**Foundry manipulator for hot castings: product brief**

**Who and why**
- An integrator will fit this cab-operated hydraulic manipulator beside one foundry's shakeout.
- Today people lift hot castings out of the sand with hooks and a crane. We want one operator, shielded from heat and dust, to lift, empty and set down each casting.
- Volume: 20 a year.

**Handling**
- Payload: 1,000 kg in any position the machine can reach.
- Castings are 250 to 800 mm across the grip. Their centre of mass may lie 250 mm off the grip's axis.
- Pick from a 0.8 m high shakeout and set down at floor level, 3.0 to 3.8 m from the machine's centre, with the casting upright.
- Swing through at least 270° at 30°/s.
- Tip the casting at least 80° from hanging, and turn it endlessly at 60°/s, to empty the sand.

**Site**
- Concrete foundation, 2.0 m square.
- Apart from the working arm, nothing may swing beyond 1.9 m from the centre.
- The crane limits the machine to 7.5 t without a casting.
- Hot castings, abrasive sand and continuous shift work.

**Supply**
- Separate hydraulic unit: 37 kW, 210 bar, up to 180 L/min at reduced pressure, with SAE 1 inch connections.
- Controls: 230 V, 480 W at most, in an enclosure of at least IP54.

**Safety**
- Neither arm nor casting may drop if pressure or power fails.
- An emergency stop must cut off hydraulic power even if a control valve sticks.
- The operator needs a clear view of the casting and two ways out.

## Design

**What a tonne means at full stretch**

The hardest case is a casting held out level at full reach. The wrist is then 3.95 m from the slew axis and the casting 6.0 m. The casting alone tips the base with 1,000 × 9.81 × 6.0 = 59 kNm. With the arm's estimated weight, I design for about 125 kNm.

A slewing ring carries this on M20 screws: 36 in its outer ring and 24 in its inner one, where the turret's cheeks cover the other places. With 1.94 m² as the sum of the inner screws' squared distances, the worst of them sees about 125 × 0.438 / 1.94 = 28 kN. The ring also leaves its middle free for oil and power, which a central post would block. The plinth stands on eight feet with sixteen M30 anchors.

**Keeping the casting upright without a busy wrist**

A telescopic boom would reach far enough, but its slides would run in sand. A plain jointed arm with a cylinder at the elbow carries that cylinder's weight, about 170 kg, and needs constant wrist correction.

I choose a 1.7 m boom and a 2.6 m forearm in a double parallelogram. A crank on the shoulder axis drives the forearm through a front link. A rear link, a rocker and the top cylinder hold the head's angle to the floor. Both large cylinders stay low on the turret.

The price is a limited combination of angles. The controller keeps boom and forearm between 45° and 140° apart, because the links would otherwise meet. With the finger tips at 0.8 m, the arm works from 2.6 to 4.3 m radius. At floor level it reaches about 4.6 m.

**The two large cylinders**

Because the forearm keeps its angle, the boom feels everything beyond it as a weight at the elbow. That is 1,000 kg of casting and roughly 1,650 kg of arm: 2,650 × 9.81 × 1.7 × cos 35° = 36 kNm, plus about 4 kNm for the boom. The cylinder has a 150 mm bore and a 70 mm rod. It pulls 290 kN on its worst lever of 0.206 m, which gives 60 kNm; I rate it at 56.

The forearm needs about 57 kNm when level. Its 140 mm cylinder pushes 323 kN on at least 0.269 m, or 87 kNm, rated at 82.

Each cylinder hangs in a yoke whose bearings lie in the middle of the 50 mm cheeks, so its pull does not twist them. Counterbalance valves on the barrels hold the load if a hose fails.

**Welded boxes, bored afterwards**

At 20 machines a year, patterns for large castings would serve few parts. The arm's frames are cut S355 plate, MAG-welded into boxes, with turned bosses. Welding moves the bores, so each frame is faced and line-bored afterwards in one set-up, then painted, and its bushes are pressed in.

The forearm has 15 mm webs. Its weakest place in bending is 230 mm from the elbow, where the webs stand without top or bottom plates. About 16 kNm on 2 × 15 × 232² / 6 mm³ gives 60 MPa. Up to about 185 kN of thrust along the arm adds 185,000 / (2 × 15 × 232) = 27 MPa, still moderate for welded S355 under a single load. In continuous shifts the welds where those plates end govern, and their fatigue life has still to be worked out.

Main pins are 90 mm and link pins 70 mm, in hardened and ground 42CrMo4. They run in greased phosphor-bronze bushes with an O-ring round each flange to keep sand out.

**Tipping and turning**

Head tilt is a short lift: a 125 mm cylinder with 140 mm stroke. It cannot lower the head below level. With the tong held out level, it must hold about 28 kNm at the wrist; its rated 168 kN on a lever of at least 0.207 m gives 35 kNm.

A separate 100 mm cylinder tips the tong through 90°. The casting needs 1,000 × 9.81 × 1.58 = 15.5 kNm and the tong about 3.5 more. The cylinder gives 165 kN × 0.155 m = 25.6 kNm at the ends of its travel.

For endless turning, an orbital motor drives a toothed ring at 6:1. Its 600 Nm becomes 3.6 kNm, rated at 3.0. That balances a tonne 3,000 / 9,810 = 0.31 m off the axis. A rotary union takes the grip's oil through the middle.

**A grip that stays shut**

One cylinder per jaw would need something to share the oil equally. I put one 110 mm cylinder between the jaws' upper ends and make the jaws move together with a timing link.

The cylinder's 200 kN gives at least 35 kN at each finger. With friction of 0.2, two fingers hold 2 × 0.2 × 35 = 14 kN against 9.8 kN of casting. That is only 1.4 times the load; a friction grip needs twice. Two toothed pads stand at the ends of a 200 mm bar on each finger, so the casting resists swinging. A pilot check valve keeps the grip if pressure fails, and a reducing valve lets the operator spare a thin casting. The pads must give way to shoes that lock round each casting's ribs or bosses and carry it by shape; its core holes are still full of sand. Their strength and the lowest safe grip pressure have to be worked out, and changing them costs time.

The tong hangs on six polyurethane mounts. Held out level, an estimated 14.6 kNm puts 14.6 / (3 × 0.208) = 23 kN on the worst one.

**Slewing, and stopping**

The slew motor's 85 Nm passes through 35:1 and 8:1, giving 23.8 kNm before losses; I rate it at 18. At 30°/s the motor turns at 1,400 rpm.

If the drive runs into its limit at full reach, the estimated energy is 9.5 kJ of motion plus 3.2 kJ from the drive. A 15 kJ hydraulic buffer takes it over 120 mm, at a mean of 106 kN. Travel is 330°.

**Where the operator sits**

A fixed cab would lose sight of the casting behind the arm. I mount the cab beside the turret, so it turns with the arm. Its farthest corner stays 1.66 m from the centre. It floats on four rubber mounts. The door is one way out and the rear pane the other.

**Oil, cables and the stop circuit**

Supply lines enter the plinth and rise through a swivel. One valve bank on the turret serves the slew drive and rear cylinders. Pressure and return run through a welded tube inside the boom to a second bank on the top cylinder. One pair of hoses along the boom then serves four motions.

The hydraulic unit is filled with a fire-resistant polyol ester (HFDU), because a burst hose at the grip would spray mineral oil on a hot casting. This fluid suits seals of NBR and of FKM, and I order every hydraulic part with one or the other.

The emergency stop closes two seat valves in series and dumps both banks to tank, so a stuck spool has no pressure to use. Slew and roll brakes close by spring.

Cylinders, rings, motors, valves, glass and controls are bought.

**Building and greasing it**

The plinth gets its ring and swivel, then the turret and slew drive. The crank, rear link and boom follow, then the forearm, rocker, front link and head. The top cylinder is pinned before the tong is hung. The cab comes last.

The cab blocks the far side, so the rear cylinders' rod pins draw out on the near side. A pump greases the three pins facing the cab and the slewing ring; the others are greased by hand.

**Check against the brief**

- **Payload:** met by calculation for the cylinders and drives; missed by the grip, which holds 1.4 times the load instead of twice; a proof load must confirm the frames, once their fatigue is worked out.
- **Reach:** met, 2.6 to 4.3 m at 0.8 m height, and about 2.6 to 4.6 m at the floor.
- **Swing:** 330°, met; 30°/s at full load to be tested.
- **Tipping and turning:** 90° and endless, met; 60°/s to be tested.
- **Casting width:** met with the pads, about 190 to 930 mm over the full pad height. The pads are flat to the casting only near 440 mm; elsewhere an edge bites first. The shoes must still take 250 to 800 mm.
- **Off-centre casting:** missed on friction alone. The turning drive balances 0.31 m, but at 250 mm the most loaded pad must hold 9.81 / 4 + 9.81 × 0.25 / (2 × 0.16) = 10 kN with about 17 kN of grip, a friction of 0.6. Whether the teeth bite that well is to be tested; the shoes must carry those 10 kN without it.
- **Foundation:** met in size, 1.72 m over the feet and 1.75 m with the slewing buffer. That the concrete and anchors withstand 125 kNm is not shown; I need the block's depth and reinforcement from the buyer for that sum.
- **Swing clearance:** met while slewing, 1.66 m with the door shut; missed by the open door, at about 2.15 m. Will the buyer allow that, or must it slide?
- **Mass:** 6.0 t estimated, possibly 6.5 t when built; met either way.
- **Oil supply:** met, by SAE 1 inch connections. Slewing takes 1,400 × 0.028 = 39 L/min and turning 60 × 0.2 = 12 L/min, together 18 kW of the 37 at 210 bar; several motions at once will slow each other.
- **Controls:** 230 V and IP54, met. The consumers take about 18 A × 24 V = 432 W, and the power supply's own losses bring that close to 480 W; to be measured, and if it is more, the PLC must open fewer valves at once.
- **Holding and emergency stop:** provided, except that a safe hold on the casting waits for the shoes; to be tested by cutting pressure and power.
- **View and exits:** two exits, met; the view is to be tested on site.
- **Operator's shielding:** seals and a filter fan keep out dust, to be tested. Against heat it is not shown: the cab has no cooling, and the temperature inside must be worked out.
- **Heat, sand and shift work:** missed by the grip cylinder's hoses; the rest is to be tested. The jaws' rubber seals are nearest the casting, then the grip cylinder, its hoses and the polyurethane mounts. Those hoses also bend on only about 55 mm at their tightest. Common braided hose needs more, and a burst would spray a hot casting with fluid that is hard to light but can still burn. They need swivel elbows for a wider bend; where these sit, and how the hoses then clear the jaws over their whole travel, has to be worked out.

The model below still lacks the shoes and the hoses' elbows. I hold back its release for both, for the sums on fatigue and cab heat, and until the buyer has answered on the door and the foundation.

design.py (build123d, millimetres) builds the pieces and their assembly, and ends with product, the parts list, where each made piece names the folder of its shop programs. Its other words: bodies: what moves as one, the first standing still; joins: how the copies of a body hold; joints: a tree, each at 0 in the pose drawn; stops: copies that meet at the end of a range; loops: pins that close a linkage; couples: gears, screws, belts and cables; cables: drawn only; order: each copy with the way it comes from, and how far; show: about six seconds of the product at work; stands: false if it is held, hung or bolted down; mounted: what a wall, door or bench holds; carries: the load of its use; yearly: how many are made in a year; spec: the ratings, loads, sizes and flows of such a product; drives: what moves each axis; tools: tool points with their payload; unit: two parts of one bought reducer or screw. Part 1 of 6:

FILE: design.py
import math
from collections import defaultdict, namedtuple

from build123d import *


Lobe = namedtuple("Lobe", "x y r")  # a round that an outline wraps
Holes = namedtuple("Holes", "d spots kind depth", defaults=("drill", None))  # kind: drill, tap, sink, ream or nipple
PITCH = {6: 1, 8: 1.25, 10: 1.5, 12: 1.75, 16: 2, 20: 2.5}


def polar(r, angle, about=(0, 0)):
    return about[0] + r * math.cos(math.radians(angle)), about[1] + r * math.sin(math.radians(angle))


def circle_of(count, r, first=0, about=(0, 0)):
    return [polar(r, first + 360 * k / count, about) for k in range(count)]


def corners(x, y, about=(0, 0)):
    return [(about[0] + a * x, about[1] + b * y) for a, b in ((1, 1), (-1, 1), (-1, -1), (1, -1))]


# ---------------------------------------------------------------- axes (x, z and degrees from +x)
SHOULDER = (0, 1000)
BOOM, BOOM_ANGLE, BOOM_LIMITS = 1700, 112.5, (115, 35)
FOREARM, FOREARM_ANGLE, FOREARM_LIMITS = 2600, 8, (-45, 25)
CRANK = 580  # shoulder to the front link, and elbow to the front link
LEVEL = 380  # shoulder to the rear link, and elbow to the rear link
TOP_PIN = (165, 305)  # from the elbow, and from the wrist
PITCH_PIVOT = (495, -358)  # from the wrist
TONG_AHEAD = 240  # from the pitch pivot
SLEW_RANGE, PITCH_LIMIT, TILT_STROKE = 330, 90, 140
JAW_PIVOT, JAW_SHUT, JAW_OPEN = 292, 8.5, 16.5
ELBOW = polar(BOOM, BOOM_ANGLE, SHOULDER)
WRIST = polar(FOREARM, FOREARM_ANGLE, ELBOW)
LINK_FOOT = polar(CRANK, FOREARM_ANGLE, SHOULDER)
REAR_FOOT = (SHOULDER[0] - LEVEL, SHOULDER[1])

# ---------------------------------------------------------------- pivots
PIN_PLAY, END_PLAY = 0.08, 0.5  # hardened, ground pins in bored holes; beside each bush flange, between faces that are machined after welding
Size = namedtuple("Size", "pin seat boss flange bush screws play", defaults=(END_PLAY,))  # pin, bush seat, boss and bush flange diameters; bush length; screw spots
MAIN = Size(90, 100, 140, 120, 44, circle_of(4, 58, 45))
KEYED = MAIN._replace(screws=circle_of(6, 58, 30))  # under a cap that takes the drag of two links
LINK = Size(70, 80, 120, 100, 44, circle_of(3, 46))
COVERED = LINK._replace(screws=circle_of(3, 50))  # a bush seat under a cover
HORN = COVERED._replace(bush=58)  # the rear cylinders' bearings lie in the middle of each cheek, so that their pull does not twist it
SMALL = Size(40, 50, 75, 60, 35, (), 1)
BUSH_PRESS, BUSH_CLOSE = 0.09, 0.07  # a bush is bored larger by what it closes in when pressed
WELD_GAP = 0.1  # cut holes are dressed to take their boss, and the fillet weld bridges what is left
PIN_FLOAT = 0.3  # between a pin and each of its caps
GAP, LEAD_IN = 5, 1
EDGE_BREAK = 0.5  # on the cut edges that a hand meets; small pieces are tumbled instead
PROUD, RIM = 5, (4, 2)  # a boss's finished face stands out of its plate; the slope round it leads the link and its seal in
GROOVE_W, GROOVE_DEPTH, SEAL_CORD = 9, 1.5, 6  # the grease groove in each bush, and the dust seal round its flange
CAP_T, CAP_CHAMFER, CAP_BORE, CAP_SCREW, CAP_TAP = 15, 3, 26, 10, 22
HEAD_D, HEAD_T = 119, 12  # of a flanged pin
NIPPLE, NIPPLE_PITCH, NIPPLE_TAP, GREASE_BORE, GREASE_CROSS, GREASE_END, GREASE_WAY = 16, 1.5, 12, 14.5, 6, 4, 8  # DIN 71412 cone nipple, M16 x 1.5
DRILL_REACH, GUN_START = 10 * GREASE_BORE, 120  # a greaseway beyond the twist drill's reach steps down, and is gun-drilled on
DOWEL, DOWEL_AT, DOWEL_DEPTH = 12, (23, 0), 16
TONGUE_W, TONGUE_H, CAP_SLOT, CAP_SLOT_R = 39.9, 8, (100, 40, 9), 10
YOKE_ARM, YOKE_COLLAR, YOKE_SOCKET, YOKE_SCREW_AT, YOKE_SCREW_Z = 130, 35, 100, 135, 55  # a rear cylinder's trunnion yoke; its sockets end so far from its axis
SOCKET_PLAY, HORN_PLAY = 0.03, 0.1
MAIN_BOSS, WRIST_BOSS, BUSH_BOSS, LINK_BOSS, LONG_BOSS, LINK_BUSH_BOSS, STUB_BOSS, RED_BOSS = 60, 35, 50, 40, 120, 60, 70, 50
SHOULDER_CAP, WRIST_CAP, LINK_CAP, JAW_CAP, HORN_CAP, LINK_COVER = 210, 160, 180, 150, 135, 140

# ---------------------------------------------------------------- plinth
DECK, DECK_T, DECK_TOP, DECK_BORE = 1500, 30, 230, 900
WALL_AT, WALL_T, WALL_H = 725, 20, DECK_TOP - DECK_T
WALL_PATH = [(WALL_AT, 0), (WALL_AT, WALL_AT, 3 * WALL_T), (0, WALL_AT)]  # four bent quarters
INLET_AT, INLET, INLET_COVER = (130, 100), (180, 110), (240, 160, 12)  # one for the supply, one to reach its hoses
INLET_HOLES = Holes(10, corners(105, 65), "tap")
HATCH_HOLES = Holes(11, INLET_HOLES.spots)
SUPPLY = {"pressure": (-62, -20, 42), "return": (0, -20, 42), "drain": (-31, 35, 20), "socket": (66, 22, 36)}  # places and diameters on the coupling
RIB_AT, RIB_T, RIB_WAY = 520, 30, (180, 120)
BRIDGE_W, BRIDGE_T, BRIDGE_TOP = 200, 20, 80
FOOT_AT, FOOT, FOOT_T = 460, (400, 135), 20
GUSSET_PITCH, GUSSET_T, GUSSET = 95, 15, [(0, 0), (115, 0), (115, 12), (30, 88), (0, 88)]
ANCHORS = Holes(33, [(-GUSSET_PITCH / 2, 75), (GUSSET_PITCH / 2, 75)])  # M30 floor anchors
SEAT_D, SEAT_BORE, SEAT_T, SEAT_PLATE = 1100, 920, 34, 40  # faced after welding, which leaves a spigot for the ring
STOP_ANGLE, STOP_HALF, STOP_FOOT, STOP_T = 90, 420, 120, 30
# 1000 kg at 6 m and 30 degrees a second, with the drive still pushing, bring the buffer 13 kJ
BUFFER_STROKE, BUFFER_BORE, BUFFER_ROD, BUFFER_PISTON = 120, 110, 70, 30
BUFFER_HALF, BUFFER_Z, BUFFER_BASE, BUFFER_BASE_W, BUFFER_POST = 365, 165, 10, 70, 40
PLUNGER, PLUNGER_HALF, BUTTON, BUTTON_AT = 130, 165, 44, (160, 262, 35)  # the striker meets a button at each end of the ridge
BUFFER_BOLTS = Holes(16, corners(345, 17, (0, 155)), "tap")

# ---------------------------------------------------------------- slew
SLEW_MODULE, SLEW_TEETH, SLEW_PINION, SLEW_SHIFT, SLEW_REDUCER = 10, 112, 14, 0.4, 35
RING_Z, RING_H, RING_STEP, RACE_R, RING_BORE = DECK_TOP + SEAT_T, 75, 15, 480, 810
OUTER_BOLTS = Holes(20, circle_of(36, 520, 5), "tap")
INNER_BOLTS = Holes(22, [spot for spot in circle_of(36, 440, 5) if not 150 < abs(spot[1]) < 330])  # from above; none lies under the cheeks
INNER_WELLS = Holes(36, INNER_BOLTS.spots)  # through the turntable, down to the pad
RING_PAD_D, RING_PAD_BORE, RING_PAD_T, RING_PAD_PLATE = 950, 770, 26, 30  # under the turntable, and faced like the seat
RING_GREASE, GEAR_GREASE = (-440, 0), polar(560, 165)
TABLE_NIPPLE, RING_PAD_GREASE = Holes(NIPPLE, [GEAR_GREASE], "nipple"), Holes(NIPPLE, [RING_GREASE], "nipple")
EXTENSION, EXTENSION_WAY = 65, Holes(22, [RING_GREASE])  # a tube takes the raceway's grease through the turntable, and is screwed into the pad
RING_SPOT = 5
DRIVE_AT = (0, -SLEW_MODULE * (SLEW_TEETH + SLEW_PINION) / 2)
SWIVEL_FOOT = Holes(10, circle_of(4, 80, 45), "tap")
SWIVEL_DISC = Holes(10, [(0, 122), (0, -122)], "tap", 22)
SWIVEL_WAY, SWIVEL_PLATE, SWIVEL_PLATE_T = 200, 280, 10  # the swivel lifts out through the turntable
SWIVEL_HEAD, SWIVEL_PORT_AT, SWIVEL_PORT_Z = (80, 120), 32, 467
FLOAT, SWIVEL_PIN, SWIVEL_DRIVE = 5, 20, Holes(34, [(73, 0), (-73, 0)])  # swivel and union float on one side, and are only turned by pins in rubber bushes
KEY_WAYS = Holes(36, [polar(520, 0), polar(520, 225)])  # the ring's outer screws are reached through these as the turret turns

# ---------------------------------------------------------------- turret
DISC_R, DISC_T, DISC_Z = 600, 50, RING_Z + RING_H + RING_STEP + RING_PAD_T
DISC_TOP = DISC_Z + DISC_T
LOBE_R, LOBE_ROOT, CARRIER_HALF = 185, -60, 380
FLARE = polar(DISC_R, LOBE_ROOT)
SKIRT_T, SKIRT_H = 10, 90
SKIRT_Z = DISC_Z - SKIRT_H
SKIRT_START = LOBE_ROOT + 1.5
SKIRT_PATH = [polar(15, SKIRT_START - 90, polar(DISC_R, SKIRT_START)), Lobe(0, 0, DISC_R), (CARRIER_HALF, DISC_R)]
NOSE_PATH = [(-FLARE[0], FLARE[1]), Lobe(*DRIVE_AT, LOBE_R), FLARE]
PAD_T, PAD_BACK, DRIVE_SPIGOT = 40, (250, -475), 180  # the drive's seat is bored, faced and tapped after welding, from the ring's spigot
SPIGOT_PLAY = 0.1
DRIVE_SEAT, DRIVE_FACE, DRIVE_WAY = Holes(DRIVE_SPIGOT + SPIGOT_PLAY, [DRIVE_AT]), Holes(270, [DRIVE_AT], "drill", 3), 194
PAD_CLAMPS = Holes(6.6, circle_of(4, 150, 45, DRIVE_AT))
DRIVE_BOLTS = Holes(12, circle_of(12, 116, 15, DRIVE_AT), "tap")
STRIKER_ANGLE, STRIKER_R, STRIKER_HALF, STRIKER_Z, STRIKER_H = -78, 820, 39, 240, 150
STRIKER_WEDGE = 10  # its faces stand square to the buffer at half stroke
STRIKER_RIB, STRIKER_RIB_T, STRIKER_RIB_ANGLE = 70, 50, -34  # inside the skirt
SLEW_LIMITS = [STOP_ANGLE - STRIKER_ANGLE - 180 + s * SLEW_RANGE / 2 for s in (-1, 1)]
CHEEK_IN, CHEEK_T, CHEEK_Z = 200, 50, DISC_TOP + PAD_T
CHEEK_FACE = CHEEK_IN - PROUD
SOLE = (-420, 450, 170, 310)
BOOM_TRUNNION, CRANK_TRUNNION = (-725, 1120), (-600, 635)
CHEEK = [(395, CHEEK_Z), (180, 1110, 150), (-45, 1262, 80), (-480, 1262, 300), Lobe(*BOOM_TRUNNION, 100), (-570, 950, 60),
         (-570, 760, 60), Lobe(*CRANK_TRUNNION, 95), (-380, CHEEK_Z)]
BRACE_AT, BRACE_T, BRACE = -130, 20, [(0, 0), (55, 0), (55, 20), (10, 430), (0, 430)]
TIE_X, TIE_Z, TIE_H, TIE_T = -490, 900, 160, 25
BANK_HOLES = Holes(10, corners(55, 115), "tap")
SHUT_OFF_HOLES, TIE_WAYS = Holes(10, corners(38, 55, (-27, -30)), "tap"), Holes(40, [(-27, -60), (-27, 0)])  # the shut-off valve is back to back with the bank
PUMP_AT = (-345, 590)  # outside the near cheek, where it is filled from above
PUMP_HOLES = Holes(10, [(PUMP_AT[0] + k, PUMP_AT[1]) for k in (-62, 62)], "tap", 22)

# ---------------------------------------------------------------- cab carrier
BEAM_AT, BEAM, BEAM_WALL, BEAM_Z, BEAM_END = 280, 100, 5, 360, 1290
CARRIER_T, FLANGE, FLANGE_T = 30, (195, 130), 20
FLANGE_BOLTS = corners(76, 35)
CARRIER_HOLES = Holes(16, [(x + s * BEAM_AT, y) for s in (-1, 1) for x, y in FLANGE_BOLTS], "tap")
FLANGE_HOLES = Holes(17.5, FLANGE_BOLTS)
BEAM_START = DISC_R + CARRIER_T + FLANGE_T
HANGER_T, HANGER = 10, [(1230, 190), (1365, 190), (1365, 310), (BEAM_END, 405), (1230, 405)]
TREAD = (-160, 130, 1570)  # its tongue, under the door
MOUNTS, MOUNT_PAD, MOUNT_T = (700, 1180), 70, 25
# A plate floats between two rubber rings, each thicker by its squeeze than its room; the screw only clamps the sleeve, and its head may be sunk in the washer.
Mount = namedtuple("Mount", "d high rebound hole sleeve screw washer sunk squeeze")
CAB_MOUNT = Mount(60, 15, 12, 32, 22, 16, 5, 0, (0, 1))
MOUNT_HOLE = Holes(16, [(0, 0)], "tap")

# ---------------------------------------------------------------- boom (along it from the shoulder; + is its back)
BOOM_IN, BOOM_WEB, BOOM_FLANGE, BOOM_FOOT, BOOM_TOP = 160, 20, 20, 145, 135
BOOM_OUT = BOOM_IN + BOOM_WEB
BOOM_PIN = (380, 30)
BOOM_FRONT, BOOM_BACK, BOOM_WALLS = (110, 1340), (200, 1480), (600, 1240)
BOOM_SHUT, BOOM_TAIL_W, BOOM_TAIL_TIP = (500, 1280), 25, 12  # beyond its closed length the back runs on along each web as a tapered tail
BOOM_RIB_T, BOOM_RIB_R = 20, 85  # it carries the inner end of each rod boss
CRANK_SLOT, CRANK_SLOT_AT = (370, 50), 95
DOUBLER_T, LUG_T, LUG_R, LUG_DOWN = 10, 30, 145, 190
ROD_BOSS_IN = BOOM_OUT + DOUBLER_T - LONG_BOSS
BOOM_DOUBLER = [Lobe(0, 0, BOOM_FOOT - 8), (235, -135, 60), (465, -20, 90), (450, 135, 50)]
DIAPHRAGM_T, DIAPHRAGM_VENT = 12, 90
GUIDE, GUIDE_WALL, GUIDE_AT = (90, 50), 3, (58, 123)  # made-up hoses, 35 over their nuts, are pushed through this tube
GUIDE_LENGTH, EDGE_GUARD = BOOM_WALLS[1] + DIAPHRAGM_T - BOOM_WALLS[0], (12, 2)

# ---------------------------------------------------------------- crank and links
CRANK_IN, CRANK_T, CRANK_HUB = 80, 30, 120
CRANK_LEVER, CRANK_LEVER_ANGLE = 420, -56
CRANK_PIN = polar(CRANK_LEVER, CRANK_LEVER_ANGLE)
CRANK_SLOT_HOLE, CRANK_TIE_T = (165, -155), 15
STEM_IN, STEM_T, STRIP_T, STEM_HALF, FORK_AT, YOKE = 50, 15, 12, 60, 1075, 130
STEM_KNEE, STEM_BELLY = (620, STEM_HALF), (110, 135)
STEM_BACK_PATH = [(150, STEM_BELLY[1] - (150 - STEM_BELLY[0]) * (STEM_BELLY[1] - STEM_HALF) / (STEM_KNEE[0] - STEM_BELLY[0])), (*STEM_KNEE, 60),
                  (FORK_AT, STEM_HALF)][::-1]
FORK_IN, FORK_T, FORK_R, YOKE_WALL = 170, 40, 100, 8
REAR_IN, REAR_HALF, REAR_YOKE, REAR_YOKE_AT, REAR_FORK_IN, REAR_EYE = 40, 55, 120, 525, 260, 92
REAR_TOP, ROCKER_TAIL = 70, 78
LINK_DOUBLER, LINK_DOUBLER_T = (120, 100), 8  # on each side of a stem, where it meets its yoke
ROCKER_IN, ROCKER_T = 65, 30
ROCKER_BACK = [(-275, 350), (-505, 200)]
ROCKER = [Lobe(0, 0, 110), (130, 190, 60), Lobe(*TOP_PIN, 80), (-110, 365, 20), (-205, 310, 40), *ROCKER_BACK, (-420, 85, 40), Lobe(-LEVEL, 0, ROCKER_TAIL)]

# ---------------------------------------------------------------- forearm (along it from the elbow)
FORE_IN, FORE_WEB, FORE_ROOT, FORE_NOSE, FORE_FLANGE = 135, 15, 118, 98, 15
FORE_OUT = FORE_IN + FORE_WEB
FORE_TOP, FORE_BOTTOM, FORE_WALLS = (340, 2430), (230, 2400), (700, 2250)
FORE_PORTS, FORE_PORT = [(1295, -8), (1905, 0)], 45
FORE_DOUBLER = [(300, -50), (355, -105), (880, -105, 100), Lobe(1000, -10, 55), (900, 105, 100), (300, 105)]
REST_AT, REST_T, REST = 735, 40, [(-135, 0), (-70, -85, 20), (110, -85, 20), (135, 0)]
FORE_CLAMPS = Holes(10, [(1810, 22), (2370, 22)], "tap")
HOSE, CLAMP_PITCH, CLAMP_H, CLAMP_WAY_AT = 16, 42, 40, 24
FITTING, FITTING_PITCH, FITTING_H = 16, 1.5, 28  # only those on the roll motor are drawn

# ---------------------------------------------------------------- head (from the wrist) and rotator (from the pitch pivot)
HEAD_IN, HEAD_PLATE_T, HEAD_FRONT, SHELF_END = 100, 25, 545, -450
PITCH_TRUNNION, PITCH_LEVER, PITCH_LEVER_ANGLE = (0, -515), 220, 225
PITCH_PIN = polar(PITCH_LEVER, PITCH_LEVER_ANGLE)
HEAD = [(SHELF_END, -570), (-30, -618, 300), (345, -622, 30), Lobe(*PITCH_PIVOT, 90), (HEAD_FRONT, -255, 40), (HEAD_FRONT, 300), (500, 345, 30), Lobe(*TOP_PIN, 88),
        (112, 150, 50), Lobe(0, 0, 110), (-30, -150, 40), (-35, -412, 25), (SHELF_END, -445)]
HEAD_WINDOW, HEAD_WINDOW_AT = 255, (328, -85)
HEAD_TIES, HEAD_TIE_T = [((HEAD_FRONT, 210), (HEAD_FRONT, 300)), ((SHELF_END, -450), (SHELF_END, -565)), ((130, -200), (130, -380))], 15
SHELF_END_T = 10  # the pitch cylinder's tail swings 10 clear of it
HEAD_CLAMP = Holes(10, [(408, 250)], "tap")
EAR_IN, EAR_T, TABLE_TOP, TABLE_T, TABLE_R, TABLE_NOSE, TABLE_BACK = 35, 30, -60, 50, 222, 80, 95
TABLE_Z = TABLE_TOP - TABLE_T
EAR = [Lobe(*PITCH_PIN, 80), (12, TABLE_Z + 4), (TABLE_BACK, TABLE_Z + 4), (TABLE_BACK, TABLE_TOP), (160, TABLE_TOP), (160, -30), (110, -5, 60), Lobe(0, 0, 88)]
TABLE_RIB, TABLE_RIB_T = [(TABLE_BACK, TABLE_TOP), (400, TABLE_TOP), (400, 0, 15), (215, 0, 120), Lobe(0, 12, 100)], 25
ROLL_MODULE, ROLL_TEETH, ROLL_PINION, PINION_W = 4, 102, 17, 58
MOTOR_AT = ROLL_MODULE * (ROLL_TEETH + ROLL_PINION) / 2
MOTOR_SHAFT, KEY, KEY_TO, MOTOR_SPIGOT = 32, 10, 19.3, 82.55  # SAE A spigot, DIN 6885 key
MOTOR_PILOT, PINION_TOP, ROLL_SHAFT_END = 6.4, -12, -68  # SAE A pilot; shoulder and end of the standard shaft, from the flange
MOTOR_BOLTS = Holes(12, circle_of(4, 106.4 / 2, 45, (MOTOR_AT, 0)), "tap")  # SAE A, four holes
MOTOR_SEAT, MOTOR_POCKET = Holes(MOTOR_SPIGOT + SPIGOT_PLAY, [(MOTOR_AT, 0)]), Holes(136, [(MOTOR_AT, 0)], "drill", 34)
MOTOR_Z = TABLE_T - MOTOR_POCKET.depth
GUARD_T, GUARD_H = 6, 60
GUARD_TURN = math.degrees(math.acos((TABLE_R - TABLE_NOSE) / MOTOR_AT))
GUARD_JOINT = polar(60, GUARD_TURN - 90, polar(TABLE_R, GUARD_TURN))
GUARD_PATH = [GUARD_JOINT, Lobe(0, 0, TABLE_R), (GUARD_JOINT[0], -GUARD_JOINT[1])]
GUARD_NOSE_PATH = [GUARD_PATH[-1], Lobe(MOTOR_AT, 0, TABLE_NOSE), GUARD_JOINT]
NOSE_COVER_T, NOSE_COVER_TURN = 3, 30
NOSE_COVER_END = polar(10, NOSE_COVER_TURN + 90, polar(TABLE_NOSE + NOSE_COVER_T, NOSE_COVER_TURN, (MOTOR_AT, 0)))
NOSE_COVER_PATH = [(NOSE_COVER_END[0], -NOSE_COVER_END[1]), Lobe(MOTOR_AT, 0, TABLE_NOSE + NOSE_COVER_T), NOSE_COVER_END]
ROLL_H, ROLL_STEP, ROLL_RACE, ROLL_BORE = 50, 10, 150, 215
ROLL_SPOT, ROLL_SEAT = 12, 3  # counterbores in the ring; a groove, cut after welding, whose inner wall centres the ring
ROLL_INNER, ROLL_OUTER = Holes(16, circle_of(16, 126, 11.25), "tap", 38), Holes(17.5, circle_of(16, 174, 11.25))
ROLL_NIPPLES = Holes(NIPPLE, [polar(126, -22.5), polar(200, 65)], "nipple")  # for the raceway and for the teeth
UNION_WAY, UNION_FLANGE, UNION_BOLTS = 104, (134, 108), Holes(10, corners(55, 38), "tap")
UNION_PIN, UNION_DRIVE = 12, Holes(24, [(42, 0), (-42, 0)])
WASHER_D, WASHER_T = 46, 10

# ---------------------------------------------------------------- tong (across the arm, from the height of the jaw pivots)
SPACER_D, SPACER_BORE, SPACER_T, SPACER_PLATE = 390, 260, 26, 30  # faced after welding, which leaves a spigot for the ring
TONG_FLANGE, TONG_FLANGE_T, LOWER_FLANGE_T, TONG_WAY = 520, 40, 30, 50
DAMPER = Mount(100, 45, 20, 50, 42, 20, 18, 16, (3.5, 1.5))  # squeezed so far that no ring lifts with the load held out level
DAMPERS = circle_of(6, 208)
DAMPER_TAPS, DAMPER_HOLES = Holes(DAMPER.screw, DAMPERS, "tap"), Holes(DAMPER.hole + 1, DAMPERS)  # the collars slip in by hand, and swell to fit when squeezed
BOLT_WELLS = Holes(27, ROLL_OUTER.spots)
HOSE_SLOT = (260, 120)  # the grip hoses swing in it
TONG_IN, TONG_T, TONG_TOP, TONG_NECK, TONG_LOBE = 90, 30, 332, 180, 115
TONG_PORTS, TONG_PORT = [(x, z) for x in (-68, 68) for z in (240, 110, -20)], 80
JAW_IN, JAW_T, JAW_BACK, JAW_TOP, JAW_FOOT, JAW_BACK_T = 50, 30, 208, 268, -190, 20
GRIP_PIN, TIMING_AT, TIMING_LOBE = (122, 193), (-74, 82), 40
JAW = [(JAW_BACK, JAW_FOOT), (JAW_BACK, JAW_TOP, 20), (45, JAW_TOP, 20), (35, 130, 30), Lobe(*TIMING_AT, TIMING_LOBE),
       Lobe(TIMING_AT[0], -TIMING_AT[1], TIMING_LOBE), (30, -130, 30), (35, JAW_FOOT)]
TIMING_IN, TIMING_T, TIMING_R, TIMING_WAIST = 20, 15, 47, 28
KEEPER, KEEPER_LENGTH, KEEPER_GROOVE = 10, 20, (7.5, 3)  # a dog-point screw in each jaw plate enters a groove in the timing pin
TIMING_PINS = [(s * (JAW_PIVOT + TIMING_AT[0]), -s * TIMING_AT[1]) for s in (1, -1)]
TIMING_PORTS = Holes(46, TIMING_PINS)  # the pins go in through these
TIMING_HOLES = Holes(SMALL.pin, [TIMING_AT, (TIMING_AT[0], -TIMING_AT[1])])
JAW_CLAMPS = Holes(6.6, [(-92, 25), (-92, -25)])  # these hold it while it is bored
TIMING = 2 * math.hypot(JAW_PIVOT + TIMING_AT[0], TIMING_AT[1])
CUFF_AT, CUFF_D, CUFF_T = 143, 280, 30
CUFF_SPOTS = [polar(114, 90 * k + s * 32) for k in (1, 3) for s in (-1, 0, 1)]
CUFF_TAPS, CUFF_HOLES = Holes(20, CUFF_SPOTS, "tap"), Holes(22, CUFF_SPOTS)
FINGER_HALF, FINGER_W, FINGER_WEB, FINGER_STRIP, FINGER_KNEE, FINGER_TIP, FINGER_BEND = 105, 90, 25, 20, -325, -730, 50
FINGER_SLOT, FINGER_SLOT_AT, GRIP_PAD_H, GRIP_PAD_T, GRIP_PAD_W, PAD_TEETH = (105, 92), (0, -263), 110, 20, 40, 4
FINGER_EYE = Holes(50, [(-65, -535)])
PAD_BAR, PAD_BAR_T = 200, 25  # a pad at each end of it, so that a casting cannot swing
GRIPPED = 440  # between the pads
FINGER_FACE = GRIPPED / 2 + GRIP_PAD_T + PAD_BAR_T - JAW_PIVOT - CUFF_AT
FINGER_BACK_PATH = [(-50, FINGER_TIP), (FINGER_HALF, FINGER_KNEE, FINGER_BEND + FINGER_STRIP), (FINGER_HALF, 0)]
FINGER_FACE_PATH = [(-FINGER_HALF, 0), (-FINGER_HALF, FINGER_KNEE, FINGER_BEND), (FINGER_FACE, FINGER_TIP + GRIP_PAD_H + 20, FINGER_BEND + FINGER_STRIP),
                    (FINGER_FACE, FINGER_TIP)]

# ---------------------------------------------------------------- the machined inner faces of each fork's bosses
BOOM_FACE, CRANK_FACE, FORK_FACE, ROCKER_FACE, FORE_FACE, HEAD_FACE, EAR_FACE, TONG_FACE = (
    inner - PROUD for inner in (BOOM_IN, CRANK_IN, FORK_IN, ROCKER_IN, FORE_IN, HEAD_IN, EAR_IN, TONG_IN))

# ---------------------------------------------------------------- cylinders, 210 bar
Ram = namedtuple("Ram", "bore rod outside nose shut open eye")  # nose: from its pivot to the gland's face; shut, open: pivot to eye; eye: width
GLAND, PISTON, CUSHION, EYE_R = 90, 60, 3, 60


def reach(pivot, lever, about, angles):
    """The distances from a cylinder's pivot to a pin on a lever, at those turns of the lever."""
    return sorted(round(math.dist(pivot, polar(math.hypot(*lever), a + math.degrees(math.atan2(lever[1], lever[0])), about))) for a in angles)


def ram(bore, rod, outside, nose, lengths, eye):
    return Ram(bore, rod, outside, nose, lengths[0] - CUSHION, lengths[1] + CUSHION, eye)


BOOM_RAM = ram(150, 70, 175, 130, reach(BOOM_TRUNNION, BOOM_PIN, SHOULDER, BOOM_LIMITS), 2 * ROD_BOSS_IN - 2)
CRANK_RAM = ram(140, 80, 168, 130, reach(CRANK_TRUNNION, CRANK_PIN, SHOULDER, FOREARM_LIMITS), 2 * CRANK_FACE - 2)
TILT_RAM = Ram(125, 70, 146, 2110, FOREARM - TILT_STROKE, FOREARM, 2 * HEAD_FACE - 2)
TILT_FRONT, SHROUD_D, SHROUD = 2340, 134, (-340, -100)  # the rod's dust shroud runs in the barrel's front end
PITCH_RAM = ram(100, 56, 120, 52, reach(PITCH_TRUNNION, PITCH_PIN, PITCH_PIVOT, (0, PITCH_LIMIT)), 2 * EAR_FACE - 2)
GRIP_CUSHIONED = (JAW_OPEN + 2, 0.5 - JAW_SHUT)  # the jaws' mean turn at each cushion; the piston stops an empty tong before a jaw meets the barrel
GRIP_SPAN = [2 * round(JAW_PIVOT + polar(math.hypot(*GRIP_PIN), math.degrees(math.atan2(GRIP_PIN[1], GRIP_PIN[0])) + a)[0]) for a in GRIP_CUSHIONED]
GRIP_RAM = ram(110, 63, 125, 570, GRIP_SPAN, 2 * (JAW_IN + JAW_T - LINK_BOSS) - 2)
BOOM_TAIL, CRANK_TAIL, PITCH_TAIL, GRIP_NECK, TRUNNION_HALF = -620, -850, -425, 180, CHEEK_FACE - GAP
# Each port block holds a counterbalance valve; a pipe leads on from the front one to the gland.
PORT_BLOCK, PORT_H, PORT_FROM_END, PORT_FRONT, PORT_TURN = (60, 56, 50), 20, 45, -130, 30
OILWAY, GALLERY, TRANSFER, PILOT = 12, 22, 22, 8
# The grip valve's port face leans back toward the union, so that the barrel travels across its hoses and not along them
GRIP_VALVE, GRIP_VALVE_W, GRIP_PORT, GRIP_PORT_FACE, GRIP_PORT_LEAN = (400, 505), 60, (480, 82), 24, 30
PLATFORM, PLATFORM_TOP, PLATFORM_HALF = (712, 990), 100, 105
HOOD_T, HOOD = 3, [(995, 75), (950, 425), (660, 425), (705, 75)]
PIPE_WAY, HOOD_SLOT, HOOD_WAY_AT = 36, 66, (810, 190)  # the near side stays on its pipe, and the rest lifts off its hoses by a slot in the far side
HOOD_TAB, HOOD_TAB_T, HOOD_TAB_AT = 30, 12, (805, 407)
BARREL_CLAMP = (1300, 83)  # along the tilt cylinder and out from its axis, on the far side
VALVE_AT, VALVE_PAD, VALVE_H, VALVE_SCREWS = 395, 25, 55, [(0, -28), (0, 28)]
TILT_PORT_AT, TILT_PORT_H, TILT_PIPES = 1740, 35, (14, 88)  # the pipes lie on each side of the middle, and above the axis
TILT_GLAND_PORT = TILT_RAM.nose - GLAND + GALLERY / 2
HOOD_PATH = [(975, 229), (*HOOD[1], 9), (*HOOD[2], 9), (696, 145)]
HOOD_HOLES = Holes(9, [(750, 88), (950, 88)])
WRIST_BANK_AT = 850
WRIST_BANK_HOLES = corners(100, 70, (WRIST_BANK_AT, 0))

# ---------------------------------------------------------------- cab (from the middle of its lower edge, beside the slew axis)
CAB_AT, CAB_HALF, CAB_FRONT, CAB_REAR, CAB_H, CAB_LEAN = (0, 900, 440), 550, 430, -830, 1860, 4
SKIN, RETURN, CAB_R, FLOOR_Z, FLOOR_T, ROOF_T = 3, 60, 33, 10, 10, 5
FLOOR_TOP, LEAN = FLOOR_Z + FLOOR_T, math.tan(math.radians(CAB_LEAN))
PANEL_PATH = [(-RETURN, -CAB_HALF), (0, -CAB_HALF, CAB_R), (0, CAB_HALF, CAB_R), (-RETURN, CAB_HALF)]
JIG_HOLES = Holes(8, [(13 - RETURN, z) for z in (825, 1815)], depth=SKIN)  # in the front's near corner, and plugged after painting
SIDE_FRONT = CAB_FRONT - RETURN / math.cos(math.radians(CAB_LEAN))
FRONT_WINDOW = [(x, z, 90) for x, z in corners(438, 575, (0, 1030))]
REAR_WINDOW = [(x, z, 90) for x, z in corners(438, 325, (0, 1280))]
QUARTER_WINDOW = [(x, z, 80) for x, z in corners(205, 425, (-490, 1175))]
SIDE_WINDOW = [(-65, 650, 80), (322, 395, 70), (404, 1600, 90), (-65, 1600, 90)]
DOOR_WINDOW = [(-45, 650, 80), (240, 460, 70), (320, 1600, 90), (-45, 1600, 90)]  # narrower, to leave room for the latch
DOOR_REAR, DOOR_T, DOOR_LAP = -160, 4, 30
DOOR = [(DOOR_REAR, 110, 20), (SIDE_FRONT + 110 * LEAN - 4, 110, 20), (SIDE_FRONT + 1825 * LEAN - 4, 1825, 20), (DOOR_REAR, 1825, 20)]
DOORWAY = [(DOOR_REAR + DOOR_LAP, 140, 20), (SIDE_FRONT + 140 * LEAN - 56, 140, 20), (SIDE_FRONT + 1790 * LEAN - 56, 1790, 20), (DOOR_REAR + DOOR_LAP, 1790, 20)]
GASKET_AT, GASKET_W, GASKET_T, DOOR_GAP = 8, 12, 5.5, 4  # squeezed by a quarter
STILE_AT, STILE, RAIL, DOOR_RIB_AT, DOOR_RIB = (-95, 200), 1500, 475, (330, 400), (1320, 30, 5)  # the door's frame
SEAL_OUT, SEAL_IN, SEAL_T, SEAL_GRIP = 18, -3, 18, 0.6  # the glazing rubber is an H that grips sheet and glass
OPENING, PANE_LAP, PANE_T = 10, 4, 8  # their edges, outward from a window's outline
POST, POST_WALL, SILL_T, POST_BACK, HINGE_POST = 50, 3, 20, 27, -195
SILL = (CAB_REAR + RETURN, 370)
SILL_HOLES = Holes(11, [(x, 0) for x in (-620, -330, 220)])
FRAME_Y = CAB_HALF - SKIN - POST / 2
EYES, EYE_T = [(-690, 535), (308, -535)], 12
HINGES, HINGE_AT, LATCH_AT = (400, 1550), (DOOR_REAR - 14, 32), (330, 950)
HINGE_PAD, HINGE_PAD_T, HINGE_TAPS = [(-50, -45), (8, -45), (8, 45), (-50, 45)], 12, Holes(8, [(-35, -32), (-35, 32)], "tap")  # from the hinge's pin
SWITCH_AT = (440, 1675)
VENTS, VENT, VENT_SCREWS = [(0, 1725), (400, 300)], 120, corners(60, 60)  # fan and outlet in the rear wall
SEAT_AT, SEAT_FEET, PEDAL_AT, FITTING_FOOT = (-300, 0), corners(150, 130), (230, 60), 10
CABINET_AT, CABINET, CABINET_FEET = (-722, 0), (200, 600, 800), corners(45, 240)  # it opens outward, through the rear wall
CABINET_MOUTH, MOUTH_Z, LID_LAP, LID_PLAY = (520, 640), 420, 20, 6
DESKS, DESK, DESK_T, DESK_Z = [(-300, 385), (-60, -385)], (330, 190), 6, 640
DESK_HOLES = Holes(6.6, [(x + k, y) for x in (-105, 0, 105) for k, y in ((0, -62), (0, 62))])
FLOOR_TAPS = Holes(10, [(x, s * FRAME_Y) for s in (-1, 1) for x, _ in SILL_HOLES.spots] + [(x + at[0], y + at[1]) for at, feet in
                        ((SEAT_AT, SEAT_FEET), (CABINET_AT, CABINET_FEET), (PEDAL_AT, [(0, -75), (0, 75)])) for x, y in feet], "tap")
FLOOR_BOLTS = Holes(CAB_MOUNT.hole, [(s * BEAM_AT, y - CAB_AT[1]) for s in (-1, 1) for y in MOUNTS])
LID_GASKET, LID_GROOVE, WALL_SEAL_SQUEEZE, FLOOR_PLAY = (1, 6, 3), 2, 1.8, 1.5  # the gasket's edges, outward from the mouth, and its thickness
CABLE_WAY, GLAND_PLATE_T, GLAND_H, GLAND_PITCH = (150, 110), 8, 22, 1.5
GLAND_SIZES = {6: (12, 15), 8: (16, 20), 10: (20, 24), 14: (25, 29), 16: (25, 29)}  # by cable: EN 62444 thread, and width across flats
# Each cable has its own gland, in the cabinet's bottom (0), far side (1) or near side (-1): cable, face, and x and y from the cabinet's middle
GLANDS = {"mains": (16, 0, -50, -30), "stop": (8, 0, -25, 30), "trunk": (14, 0, 0, -30), "bus": (10, 0, 25, 30), "turret earth": (6, 0, 50, -30),
          "Door switch": (6, 1, -35, 0), "Joystick": (8, 1, 0, 0), "Stop button": (8, 1, 35, 0),
          "Filter fan": (6, -1, -70, 0), "Screen": (8, -1, -35, 0), "Master arm": (8, -1, 0, 0), "Pedal": (8, -1, 35, 0), "cab earth": (6, -1, 70, 0)}


# ================================================================ sketches and features
def runs(nodes, closed):
    """The straight runs of a path through corners (x, y), rounded corners (x, y, r) and lobes: start, end and direction of each."""
    rounds = [(Vector(n[0], n[1]), n.r if isinstance(n, Lobe) else 0) for n in nodes]
    out = []
    for (a, ra), (b, rb) in zip(rounds, rounds[1:] + rounds[:closed]):
        way = (b - a).normalized().rotate(Axis.Z, -math.degrees(math.asin((rb - ra) / (b - a).length)))
        right = way.rotate(Axis.Z, -90)
        out.append([a + right * ra, b + right * rb, way])
    for k, node in enumerate(nodes):
        if len(node) == 3 and not isinstance(node, Lobe):
            trim = node[2] * math.tan(math.radians(out[k - 1][2].get_angle(out[k][2])) / 2)
            out[k - 1][1] -= out[k - 1][2] * trim
            out[k][0] += out[k][2] * trim
    return out


def edges(lines, closed, left=0):
    """Those runs, moved to their left, and the arcs between them."""
    lines = [(a + way.rotate(Axis.Z, 90) * left, b + way.rotate(Axis.Z, 90) * left, way) for a, b, way in lines]
    arcs = [Edge.make_tangent_arc(p[1], p[2], q[0]) for p, q in zip(lines, lines[1:] + lines[:closed]) if (p[1] - q[0]).length > 1e-6]
    return [Edge.make_line(a, b) for a, b, _ in lines] + arcs


def upward(face):
    return face if face.normal_at().Z > 0 else -face


def outline(nodes, grow=0):
    """A face inside those nodes, taken anticlockwise. Only an outline that is rounded all over can grow."""
    return upward(Face(Wire(edges(runs(nodes, True), True, -grow))))


def band(path, thickness):
    """The section of a bent strip, whose metal lies left of the path."""
    lines = runs(path, False)
    ends = [Edge.make_line(p, p + way.rotate(Axis.Z, 90) * thickness) for p, way in ((lines[0][0], lines[0][2]), (lines[-1][1], lines[-1][2]))]
    return upward(Face(Wire(edges(lines, False) + edges(lines, False, thickness) + ends)))


def gear(module, teeth, shift=0.0, backlash=0.0, root_round=0):
    """A spur gear of 20 degrees, with a tooth on +x."""
    pitch, slant = module * teeth / 2, math.radians(20)
    base, tip, root = pitch * math.cos(slant), pitch + module * (1 + shift), pitch - module * (1.25 - shift)
    involute = lambda a: math.tan(a) - a
    half = lambda r: math.degrees((math.pi / 2 + 2 * shift * math.tan(slant) - backlash / module) / teeth + involute(slant) - involute(math.acos(min(base / r, 1))))
    foot, step = max(base, root), 360 / teeth
    flank = [foot + (tip - foot) * (k / 6) ** 1.5 for k in range(7)]
    tooth = [Edge.make_spline([Vector(polar(r, s * half(r))) for r in flank]) for s in (-1, 1)]
    tooth += [Edge.make_line(polar(root, s * half(foot)), polar(foot, s * half(foot))) for s in (-1, 1) if root < base]
    tooth += [Edge.make_three_point_arc(polar(tip, -half(tip)), (tip, 0), polar(tip, half(tip))),
              Edge.make_three_point_arc(polar(root, half(foot)), polar(root, step / 2), polar(root, step - half(foot)))]
    face = upward(Face(Wire([e.rotate(Axis.Z, k * step) for k in range(teeth) for e in tooth])))
    return face.fillet_2d(root_round, [v for v in face.vertices() if Vector(v).length < root + 0.01]) if root_round else face


def section(points):
    """Half a section, (r, z), to revolve about z."""
    return Face(Wire.make_polygon([(r, 0, z) for r, z in points]))


def steps(*rows):
    """Half the section of a stepped round: rows of (radius, from, to), one on top of the other."""
    points = [(0, rows[0][1]), *[(r, z) for r, a, b in rows for z in (a, b)], (0, rows[-1][2])]
    return section([p for p, q in zip(points, points[1:] + points[:1]) if p != q])


def drill(holes, face):
    """Drills into a plane, or into the top face at that height. A blind thread has its core hole three pitches deeper."""
    with Locations(face if isinstance(face, Plane) else Plane.XY.offset(face)), Locations(*holes.spots):
        if holes.kind == "sink":
            CounterSinkHole(holes.d / 2 + 0.5, 1.12 * holes.d, holes.depth, counter_sink_angle=90)
        elif holes.kind == "nipple":
            Hole(NIPPLE / 2, NIPPLE_TAP)
            Hole(GREASE_BORE / 2, NIPPLE_TAP + 3 * NIPPLE_PITCH)
            Hole(GREASE_WAY / 2)
        else:
            Hole(holes.d / 2, holes.depth)
        if holes.kind == "tap" and holes.depth:
            Hole((holes.d - PITCH[holes.d]) / 2, holes.depth + 3 * PITCH[holes.d])


def bore(d, *spots):
    """Through holes along z."""
    with Locations(*spots or [(0, 0)]):
        Hole(d / 2)


def break_edges(piece, upright=()):
    """Chamfers every edge of the lowest and of the highest face, as far as the piece is built, and the upright edges that are given."""
    levels = piece.faces().filter_by(Plane.XY).group_by(Axis.Z)
    chamfer([*levels[0].edges(), *levels[-1].edges(), *upright], EDGE_BREAK)


def mouths(holes, face):
    """Breaks the edges of those holes, where they come out of a plane."""
    with Locations(face), Locations(*holes.spots):
        Cone(0, holes.d / 2 + EDGE_BREAK, holes.d / 2 + EDGE_BREAK, align=(Align.CENTER, Align.CENTER, Align.MAX), mode=Mode.SUBTRACT)


def from_below(holes):
    """The same holes, in the axes of the underside."""
    return holes._replace(spots=[(x, -y) for x, y in holes.spots])


def boss_holes(size, *spots):
    bore(size.boss + 2 * WELD_GAP, *spots)


def block(x, y, z, mode=Mode.ADD):
    """A box between two values of each of x, y and z."""
    with Locations((min(x), min(y), min(z))):
        Box(abs(x[1] - x[0]), abs(y[1] - y[0]), abs(z[1] - z[0]), align=Align.MIN, mode=mode)


def peg(d, start, end, mode=Mode.ADD):
    """A cylinder from one point to another."""
    way = Vector(end) - Vector(start)
    with Locations(Plane(origin=start, z_dir=way)):
        Cylinder(d / 2, way.length, align=(Align.CENTER, Align.CENTER, Align.MIN), mode=mode)


def plate(nodes, thickness, *holes, broken=False):
    with BuildPart() as piece:
        extrude(outline(nodes), amount=thickness)
        if broken:
            break_edges(piece)
        for pattern in holes:
            drill(pattern, thickness)
    return piece.part


def flat(length, width, thickness, *holes, broken=False):
    """A rectangular plate about its middle."""
    return plate(corners(length / 2, width / 2), thickness, *holes, broken=broken)


def disc(d, inside, thickness, *holes, broken=False):
    with BuildPart() as piece:
        with BuildSketch():
            Circle(d / 2)
            if inside:
                Circle(inside / 2, mode=Mode.SUBTRACT)
        extrude(amount=thickness)
        if broken:
            break_edges(piece)
        for pattern in holes:
            drill(pattern, thickness)
    return piece.part


def ring_clamps(inside):
    return Holes(6.6, circle_of(8, inside / 2 + 8))


def spigot_ring(d, inside, faced, thickness, spigot, *holes):
    """The seat of a slewing ring: a plate that is faced down round a spigot for the ring's bore."""
    r = (spigot - SPIGOT_PLAY) / 2
    with BuildPart() as piece:
        revolve(section([(inside / 2, 0), (d / 2, 0), (d / 2, faced), (r, faced), (r, thickness - LEAD_IN), (r - LEAD_IN, thickness), (inside / 2, thickness)]))
        for pattern in holes:
            drill(pattern, faced)
        drill(ring_clamps(inside), thickness)
    return piece.part


def strip(path, thickness, width, broken=False):
    with BuildPart() as piece:
        extrude(band(path, thickness), amount=width)
        if broken:
            break_edges(piece)
    return piece.part


def box_tube(side, wall, length, mitre=0, deep=None):
    """Hollow section along z, square unless it has a depth; both ends are cut at the same slant."""
    deep = deep or side
    with BuildPart() as piece:
        with BuildSketch(Plane.XY.offset(-side)):
            RectangleRounded(side, deep, 2 * wall)
            RectangleRounded(side - 2 * wall, deep - 2 * wall, wall, mode=Mode.SUBTRACT)
        extrude(amount=length + 2 * side)
        slant = Vector(-math.tan(math.radians(mitre)), 0, 1)
        split(bisect_by=Plane(origin=(0, 0, 0), z_dir=slant), keep=Keep.TOP)
        split(bisect_by=Plane(origin=(0, 0, length), z_dir=slant), keep=Keep.BOTTOM)
    return piece.part


# ================================================================ bosses, bushes, pins and caps
def bore_line(d, length):
    """The side of a bore with its lead-ins, from the top down."""
    return [(d / 2 + LEAD_IN, length), (d / 2, length - LEAD_IN), (d / 2, LEAD_IN), (d / 2 + LEAD_IN, 0)]


def boss(size, d, length, tapped=False):
    """Welded into a plate, and then faced and bored in line with its mate. Its sloped end takes the next link's thrust."""
    r = size.boss / 2
    with BuildPart() as piece:
        revolve(section([(r - RIM[0], 0), (r, RIM[1]), (r, length - EDGE_BREAK), (r - EDGE_BREAK, length), *bore_line(d, length)]))
        if tapped:
            drill(Holes(CAP_SCREW, size.screws, "tap", CAP_TAP), length)
    return piece.part


def sleeve(size, length):
    """A tube through both plates of a link, with a bush seat in each end and a grease room between them."""
    with BuildPart() as piece:
        revolve(section([(size.boss / 2, 0), (size.boss / 2, length), *bore_line(size.seat, length)]))
    return piece.part


def bush(size):
    """Its flange takes the side thrust, and its groove leads the grease round the pin."""
    inside, outside, flange = (size.pin + BUSH_CLOSE) / 2, (size.seat + BUSH_PRESS) / 2, GAP - size.play
    with BuildPart() as piece:
        revolve(section([(inside + LEAD_IN, -size.bush), (outside - LEAD_IN, -size.bush), (outside, LEAD_IN - size.bush), (outside, 0), (size.flange / 2, 0),
                         (size.flange / 2, flange), (inside + LEAD_IN, flange), (inside, flange - LEAD_IN), (inside, LEAD_IN - size.bush)]))
        peg(size.pin + 2 * GROOVE_DEPTH, (0, 0, -(size.bush + GROOVE_W) / 2), (0, 0, -(size.bush - GROOVE_W) / 2), Mode.SUBTRACT)
    return piece.part


Pin = namedtuple("Pin", "size length outlets")  # outlets: how far the grease holes lie from the nipple's face
SHOULDER_PIN = Pin(KEYED, 2 * (CHEEK_FACE + MAIN_BOSS - PIN_FLOAT), (87, 141))
ELBOW_PIN = Pin(KEYED, 2 * (BOOM_FACE + MAIN_BOSS - PIN_FLOAT), (87, 141))
WRIST_PIN = Pin(MAIN, 2 * (FORE_FACE + WRIST_BOSS - PIN_FLOAT), (62,))
FORK_PIN = Pin(LINK, 2 * (FORK_FACE + RED_BOSS - PIN_FLOAT), (76,))
JAW_PIN = Pin(LINK, 2 * (TONG_FACE + LINK_BOSS - PIN_FLOAT), (66,))
STUB_PIN = Pin(LINK, LINK_BOSS + GAP + LINK.bush, (80,))
REAR_LINK_PIN = Pin(LINK, STUB_BOSS + GAP + LINK.bush, (109,))
TRUNNION_PIN = Pin(LINK, 2 * (JAW_IN + JAW_T), (90,))
YOKE_PIN = Pin(HORN, CHEEK_FACE + HORN.bush - YOKE_SOCKET, (HORN.bush / 2,))
ROCKER_PIN = Pin(LINK, 2 * (ROCKER_FACE + LINK_BOSS), (112,))
CRANK_LINK_PIN = Pin(LINK, 2 * (CRANK_FACE + LINK_BOSS), (127,))
HEAD_PIN = Pin(LINK, 2 * (HEAD_FACE + LINK_BOSS), (135,))
BOOM_ROD_PIN = Pin(LINK, 2 * (BOOM_OUT + DOUBLER_T), (HEAD_T + BOOM_OUT + DOUBLER_T,))  # its outlet lies in the middle of the rod's eye
YOKE_PIN_HOLE, YOKE_PIN_SIDE = Holes(13, [(0, 0)]), Plane((0, HORN.pin / 2, YOKE_SCREW_AT - YOKE_SOCKET), (1, 0, 0), (0, 1, 0))
PIN_DOWEL, CAP_DOWEL = Holes(DOWEL, [DOWEL_AT], "ream", DOWEL_DEPTH + 2), Holes(DOWEL + 1, [DOWEL_AT], "drill", 9)
UNDERSIDE = Plane((0, 0, 0), (1, 0, 0), (0, 0, -1))


def grease_depths(pin):
    """How deep the twist drill goes."""
    deepest = max(pin.outlets) + GREASE_END
    return (deepest if deepest <= DRILL_REACH else GUN_START), deepest

def greaseway(pin, face):
    """A nipple's thread, the bore behind it and the outlets to the bushes."""
    drilled, deepest = grease_depths(pin)
    with Locations(face):
        Hole(NIPPLE / 2, NIPPLE_TAP)
        Hole(GREASE_BORE / 2, drilled)
        if deepest > drilled:
            Hole(GREASE_WAY / 2, deepest)
    with Locations(face.offset(-drilled)):  # the drill's point
        Cone(0, GREASE_BORE / 2, GREASE_BORE / 2 * math.tan(math.radians(20)), align=(Align.CENTER, Align.CENTER, Align.MAX), mode=Mode.SUBTRACT)
    for depth in pin.outlets:
        start = face.origin - face.z_dir * depth
        peg(GREASE_CROSS, start, start + Vector(0, pin.size.pin, 0), Mode.SUBTRACT)


def capped_pin(pin):
    """Greased from both ends; a dowel into each cap keeps it from turning."""
    r = (pin.size.pin - PIN_PLAY) / 2
    with BuildPart() as piece:
        revolve(section([(0, 0), (r - 2 * LEAD_IN, 0), (r, 2 * LEAD_IN), (r, pin.length - 2 * LEAD_IN), (r - 2 * LEAD_IN, pin.length), (0, pin.length)]))
        for face in (Plane.XY.offset(pin.length), UNDERSIDE):
            greaseway(pin, face)
            drill(PIN_DOWEL, face)
    return piece.part


def keyed_pin(pin):
    """Greased from both ends; a tongue on each end lies in the slot of its cap, and keeps it from turning."""
    r, nose = (pin.size.pin - PIN_PLAY) / 2, 2 * LEAD_IN
    with BuildPart() as piece:
        revolve(section([(0, 0), (r - nose, 0), (r, nose), (r, pin.length - nose), (r - nose, pin.length), (0, pin.length)]))
        for face in (Plane.XY.offset(pin.length), UNDERSIDE):
            with BuildSketch(face):
                Circle(r - nose)
                Rectangle(2 * r, TONGUE_W, mode=Mode.INTERSECT)
                Circle(CAP_BORE / 2, mode=Mode.SUBTRACT)
            extrude(amount=TONGUE_H)
            greaseway(pin, face)
    return piece.part


def flanged_pin(pin):
    """Its head is screwed to a boss."""
    r = (pin.size.pin - PIN_PLAY) / 2
    with BuildPart() as piece:
        revolve(section([(0, -pin.length), (r - 2 * LEAD_IN, -pin.length), (r, 2 * LEAD_IN - pin.length), (r, 0), (HEAD_D / 2, 0), (HEAD_D / 2, HEAD_T - LEAD_IN),
                         (HEAD_D / 2 - LEAD_IN, HEAD_T), (0, HEAD_T)]))
        greaseway(pin, Plane.XY.offset(HEAD_T))
        drill(Holes(CAP_SCREW, pin.size.screws, "sink"), HEAD_T)
    return piece.part


def cover(size, d, inside=CAP_BORE):
    with BuildPart() as piece:
        revolve(section([(inside / 2, 0), (d / 2, 0), (d / 2, CAP_T - CAP_CHAMFER), (d / 2 - CAP_CHAMFER, CAP_T), (inside / 2, CAP_T)]))
        drill(Holes(CAP_SCREW, size.screws, "sink"), CAP_T)
    return piece.part


def cap(size, d):
    with BuildPart() as piece:
        add(cover(size, d))
        drill(CAP_DOWEL, UNDERSIDE)
    return piece.part


def make_main_boss():
    return boss(KEYED, KEYED.pin, MAIN_BOSS, tapped=True)


def make_horn_boss():
    return boss(HORN, HORN.seat, MAIN_BOSS, tapped=True)


def make_red_boss():
    return boss(LINK, LINK.pin, RED_BOSS, tapped=True)


def make_wrist_boss():
    return boss(MAIN, MAIN.pin, WRIST_BOSS, tapped=True)


def make_main_bush_boss():
    return boss(MAIN, MAIN.seat, BUSH_BOSS)


def make_link_boss():
    return boss(LINK, LINK.pin, LINK_BOSS)


def make_tapped_boss():
    return boss(LINK, LINK.pin, LINK_BOSS, tapped=True)


def make_long_boss():
    return boss(LINK, LINK.pin, LONG_BOSS)


def make_trunnion_boss():
    return boss(LINK, LINK.pin, LONG_BOSS, tapped=True)


def make_stub_boss():
    return boss(LINK, LINK.pin, STUB_BOSS, tapped=True)


def make_covered_boss():
    return boss(COVERED, LINK.seat, BUSH_BOSS, tapped=True)


def make_link_bush_boss():
    return boss(LINK, LINK.seat, LINK_BUSH_BOSS)


HUB_SLEEVE, STEM_SLEEVE, REAR_SLEEVE, BRACKET_SLEEVE, JAW_SLEEVE = (2 * (k - GAP) for k in (FORE_FACE, CRANK_FACE, ROCKER_FACE, HEAD_FACE, TONG_FACE))
CRANK_SLEEVE, ROCKER_SLEEVE = 2 * (CHEEK_FACE - BUSH_BOSS - 2 * GAP), 2 * (ROCKER_IN + ROCKER_T)


def make_hub_sleeve():
    return sleeve(MAIN, HUB_SLEEVE)


def make_crank_sleeve():
    return sleeve(MAIN, CRANK_SLEEVE)


def make_rocker_sleeve():
    return sleeve(MAIN, ROCKER_SLEEVE)


def make_front_link_sleeve():
    return sleeve(LINK, STEM_SLEEVE)


def make_rear_link_sleeve():
    return sleeve(LINK, REAR_SLEEVE)


def make_bracket_sleeve():
    return sleeve(LINK, BRACKET_SLEEVE)


def make_jaw_sleeve():
    return sleeve(LINK, JAW_SLEEVE)


def make_main_bush():
    return bush(MAIN)


def make_link_bush():
    return bush(LINK)


def make_horn_bush():
    return bush(HORN)


def make_timing_bush():
    return bush(SMALL)


def make_shoulder_pin():
    return keyed_pin(SHOULDER_PIN)


def make_elbow_pin():
    return keyed_pin(ELBOW_PIN)


def make_wrist_pin():
    return capped_pin(WRIST_PIN)


def make_fork_pin():
    return capped_pin(FORK_PIN)


def make_jaw_pin():
    return capped_pin(JAW_PIN)


def make_stub_pin():
    return flanged_pin(STUB_PIN)


def make_rear_link_pin():
    return flanged_pin(REAR_LINK_PIN)


def make_trunnion_pin():
    return flanged_pin(TRUNNION_PIN)


def make_yoke_pin():
    """A cross screw holds it in a cylinder's yoke, and it turns in the cheek. A puller fits the nipple's thread."""
    held, journal, step, nose = (HORN.pin - SOCKET_PLAY) / 2, (HORN.pin - HORN_PLAY) / 2, TRUNNION_HALF - YOKE_SOCKET, 2 * LEAD_IN
    with BuildPart() as piece:
        revolve(section([(0, 0), (held - nose, 0), (held, nose), (held, step), (journal, step + GAP), (journal, YOKE_PIN.length - LEAD_IN),
                         (journal - LEAD_IN, YOKE_PIN.length), (0, YOKE_PIN.length)]))
        greaseway(YOKE_PIN, Plane.XY.offset(YOKE_PIN.length))
        drill(YOKE_PIN_HOLE, YOKE_PIN_SIDE)
    return piece.part


def make_rocker_pin():
    return flanged_pin(ROCKER_PIN)


def make_crank_pin():
    return flanged_pin(CRANK_LINK_PIN)


def make_crank_rod_pin():
    return flanged_pin(CRANK_LINK_PIN)


def make_head_pin():
    return flanged_pin(HEAD_PIN)


def make_boom_rod_pin():
    return flanged_pin(BOOM_ROD_PIN)


def make_main_cap():
    """Slotted for its pin's tongue."""
    with BuildPart() as piece:
        add(cover(KEYED, SHOULDER_CAP))
        with BuildSketch():
            RectangleRounded(*CAP_SLOT[:2], CAP_SLOT_R)
        extrude(amount=CAP_SLOT[2], mode=Mode.SUBTRACT)
    return piece.part


def make_horn_cap():
    return cover(HORN, HORN_CAP)


def make_wrist_cap():
    return cap(MAIN, WRIST_CAP)


def make_fork_cap():
    return cap(LINK, LINK_CAP)


def make_jaw_cap():
    return cap(LINK, JAW_CAP)


def make_link_cover():
    return cover(COVERED, LINK_COVER, 0)


# ================================================================ plinth
RIB_SPAN, RIB_STUB = 2 * RIB_AT - RIB_T, WALL_AT - WALL_T - RIB_AT - RIB_T / 2
INLET_FACE = Plane((INLET_AT[0], WALL_AT, INLET_AT[1]), (-1, 0, 0), (0, 1, 0))
RING_BORE_OUTER = 2 * RACE_R + 0.2


def make_deck():
    with BuildPart() as piece:
        with BuildSketch():
            RectangleRounded(DECK, DECK, 25)
        extrude(amount=DECK_T)
        bore(DECK_BORE)
        break_edges(piece)
    return piece.part


def make_plinth_wall():
    return strip(WALL_PATH, WALL_T, WALL_H)


def make_inlet_wall():
    with BuildPart() as piece:
        extrude(band(WALL_PATH, WALL_T), amount=WALL_H)
        with BuildSketch(INLET_FACE):
            RectangleRounded(*INLET, 15)
        extrude(amount=-WALL_T, mode=Mode.SUBTRACT)
        drill(INLET_HOLES._replace(kind="drill", depth=WALL_T), INLET_FACE)
    return piece.part


def make_hatch():
    return flat(*INLET_COVER, HATCH_HOLES)


def rib(length):
    """With ways for the hoses and for an arm."""
    with BuildPart() as piece:
        with BuildSketch():
            Rectangle(length, WALL_H)
            with Locations((-INLET_AT[0], 0), (INLET_AT[0], 0)):
                SlotOverall(*RIB_WAY, mode=Mode.SUBTRACT)
        extrude(amount=RIB_T)
        break_edges(piece)
    return piece.part


def make_long_rib():
    return rib(2 * (WALL_AT - WALL_T))


def make_cross_rib():
    return rib(RIB_SPAN)


def make_short_rib():
    return flat(RIB_STUB, WALL_H, RIB_T)


def make_bridge():
    with BuildPart() as piece:
        add(flat(RIB_SPAN, BRIDGE_W, BRIDGE_T, SWIVEL_FOOT, broken=True))
        mouths(from_below(SWIVEL_FOOT), UNDERSIDE)
    return piece.part


def make_foot():
    return plate([(FOOT[0] / 2, 0), (FOOT[0] / 2, FOOT[1], 10), (-FOOT[0] / 2, FOOT[1], 10), (-FOOT[0] / 2, 0)], FOOT_T, ANCHORS, broken=True)
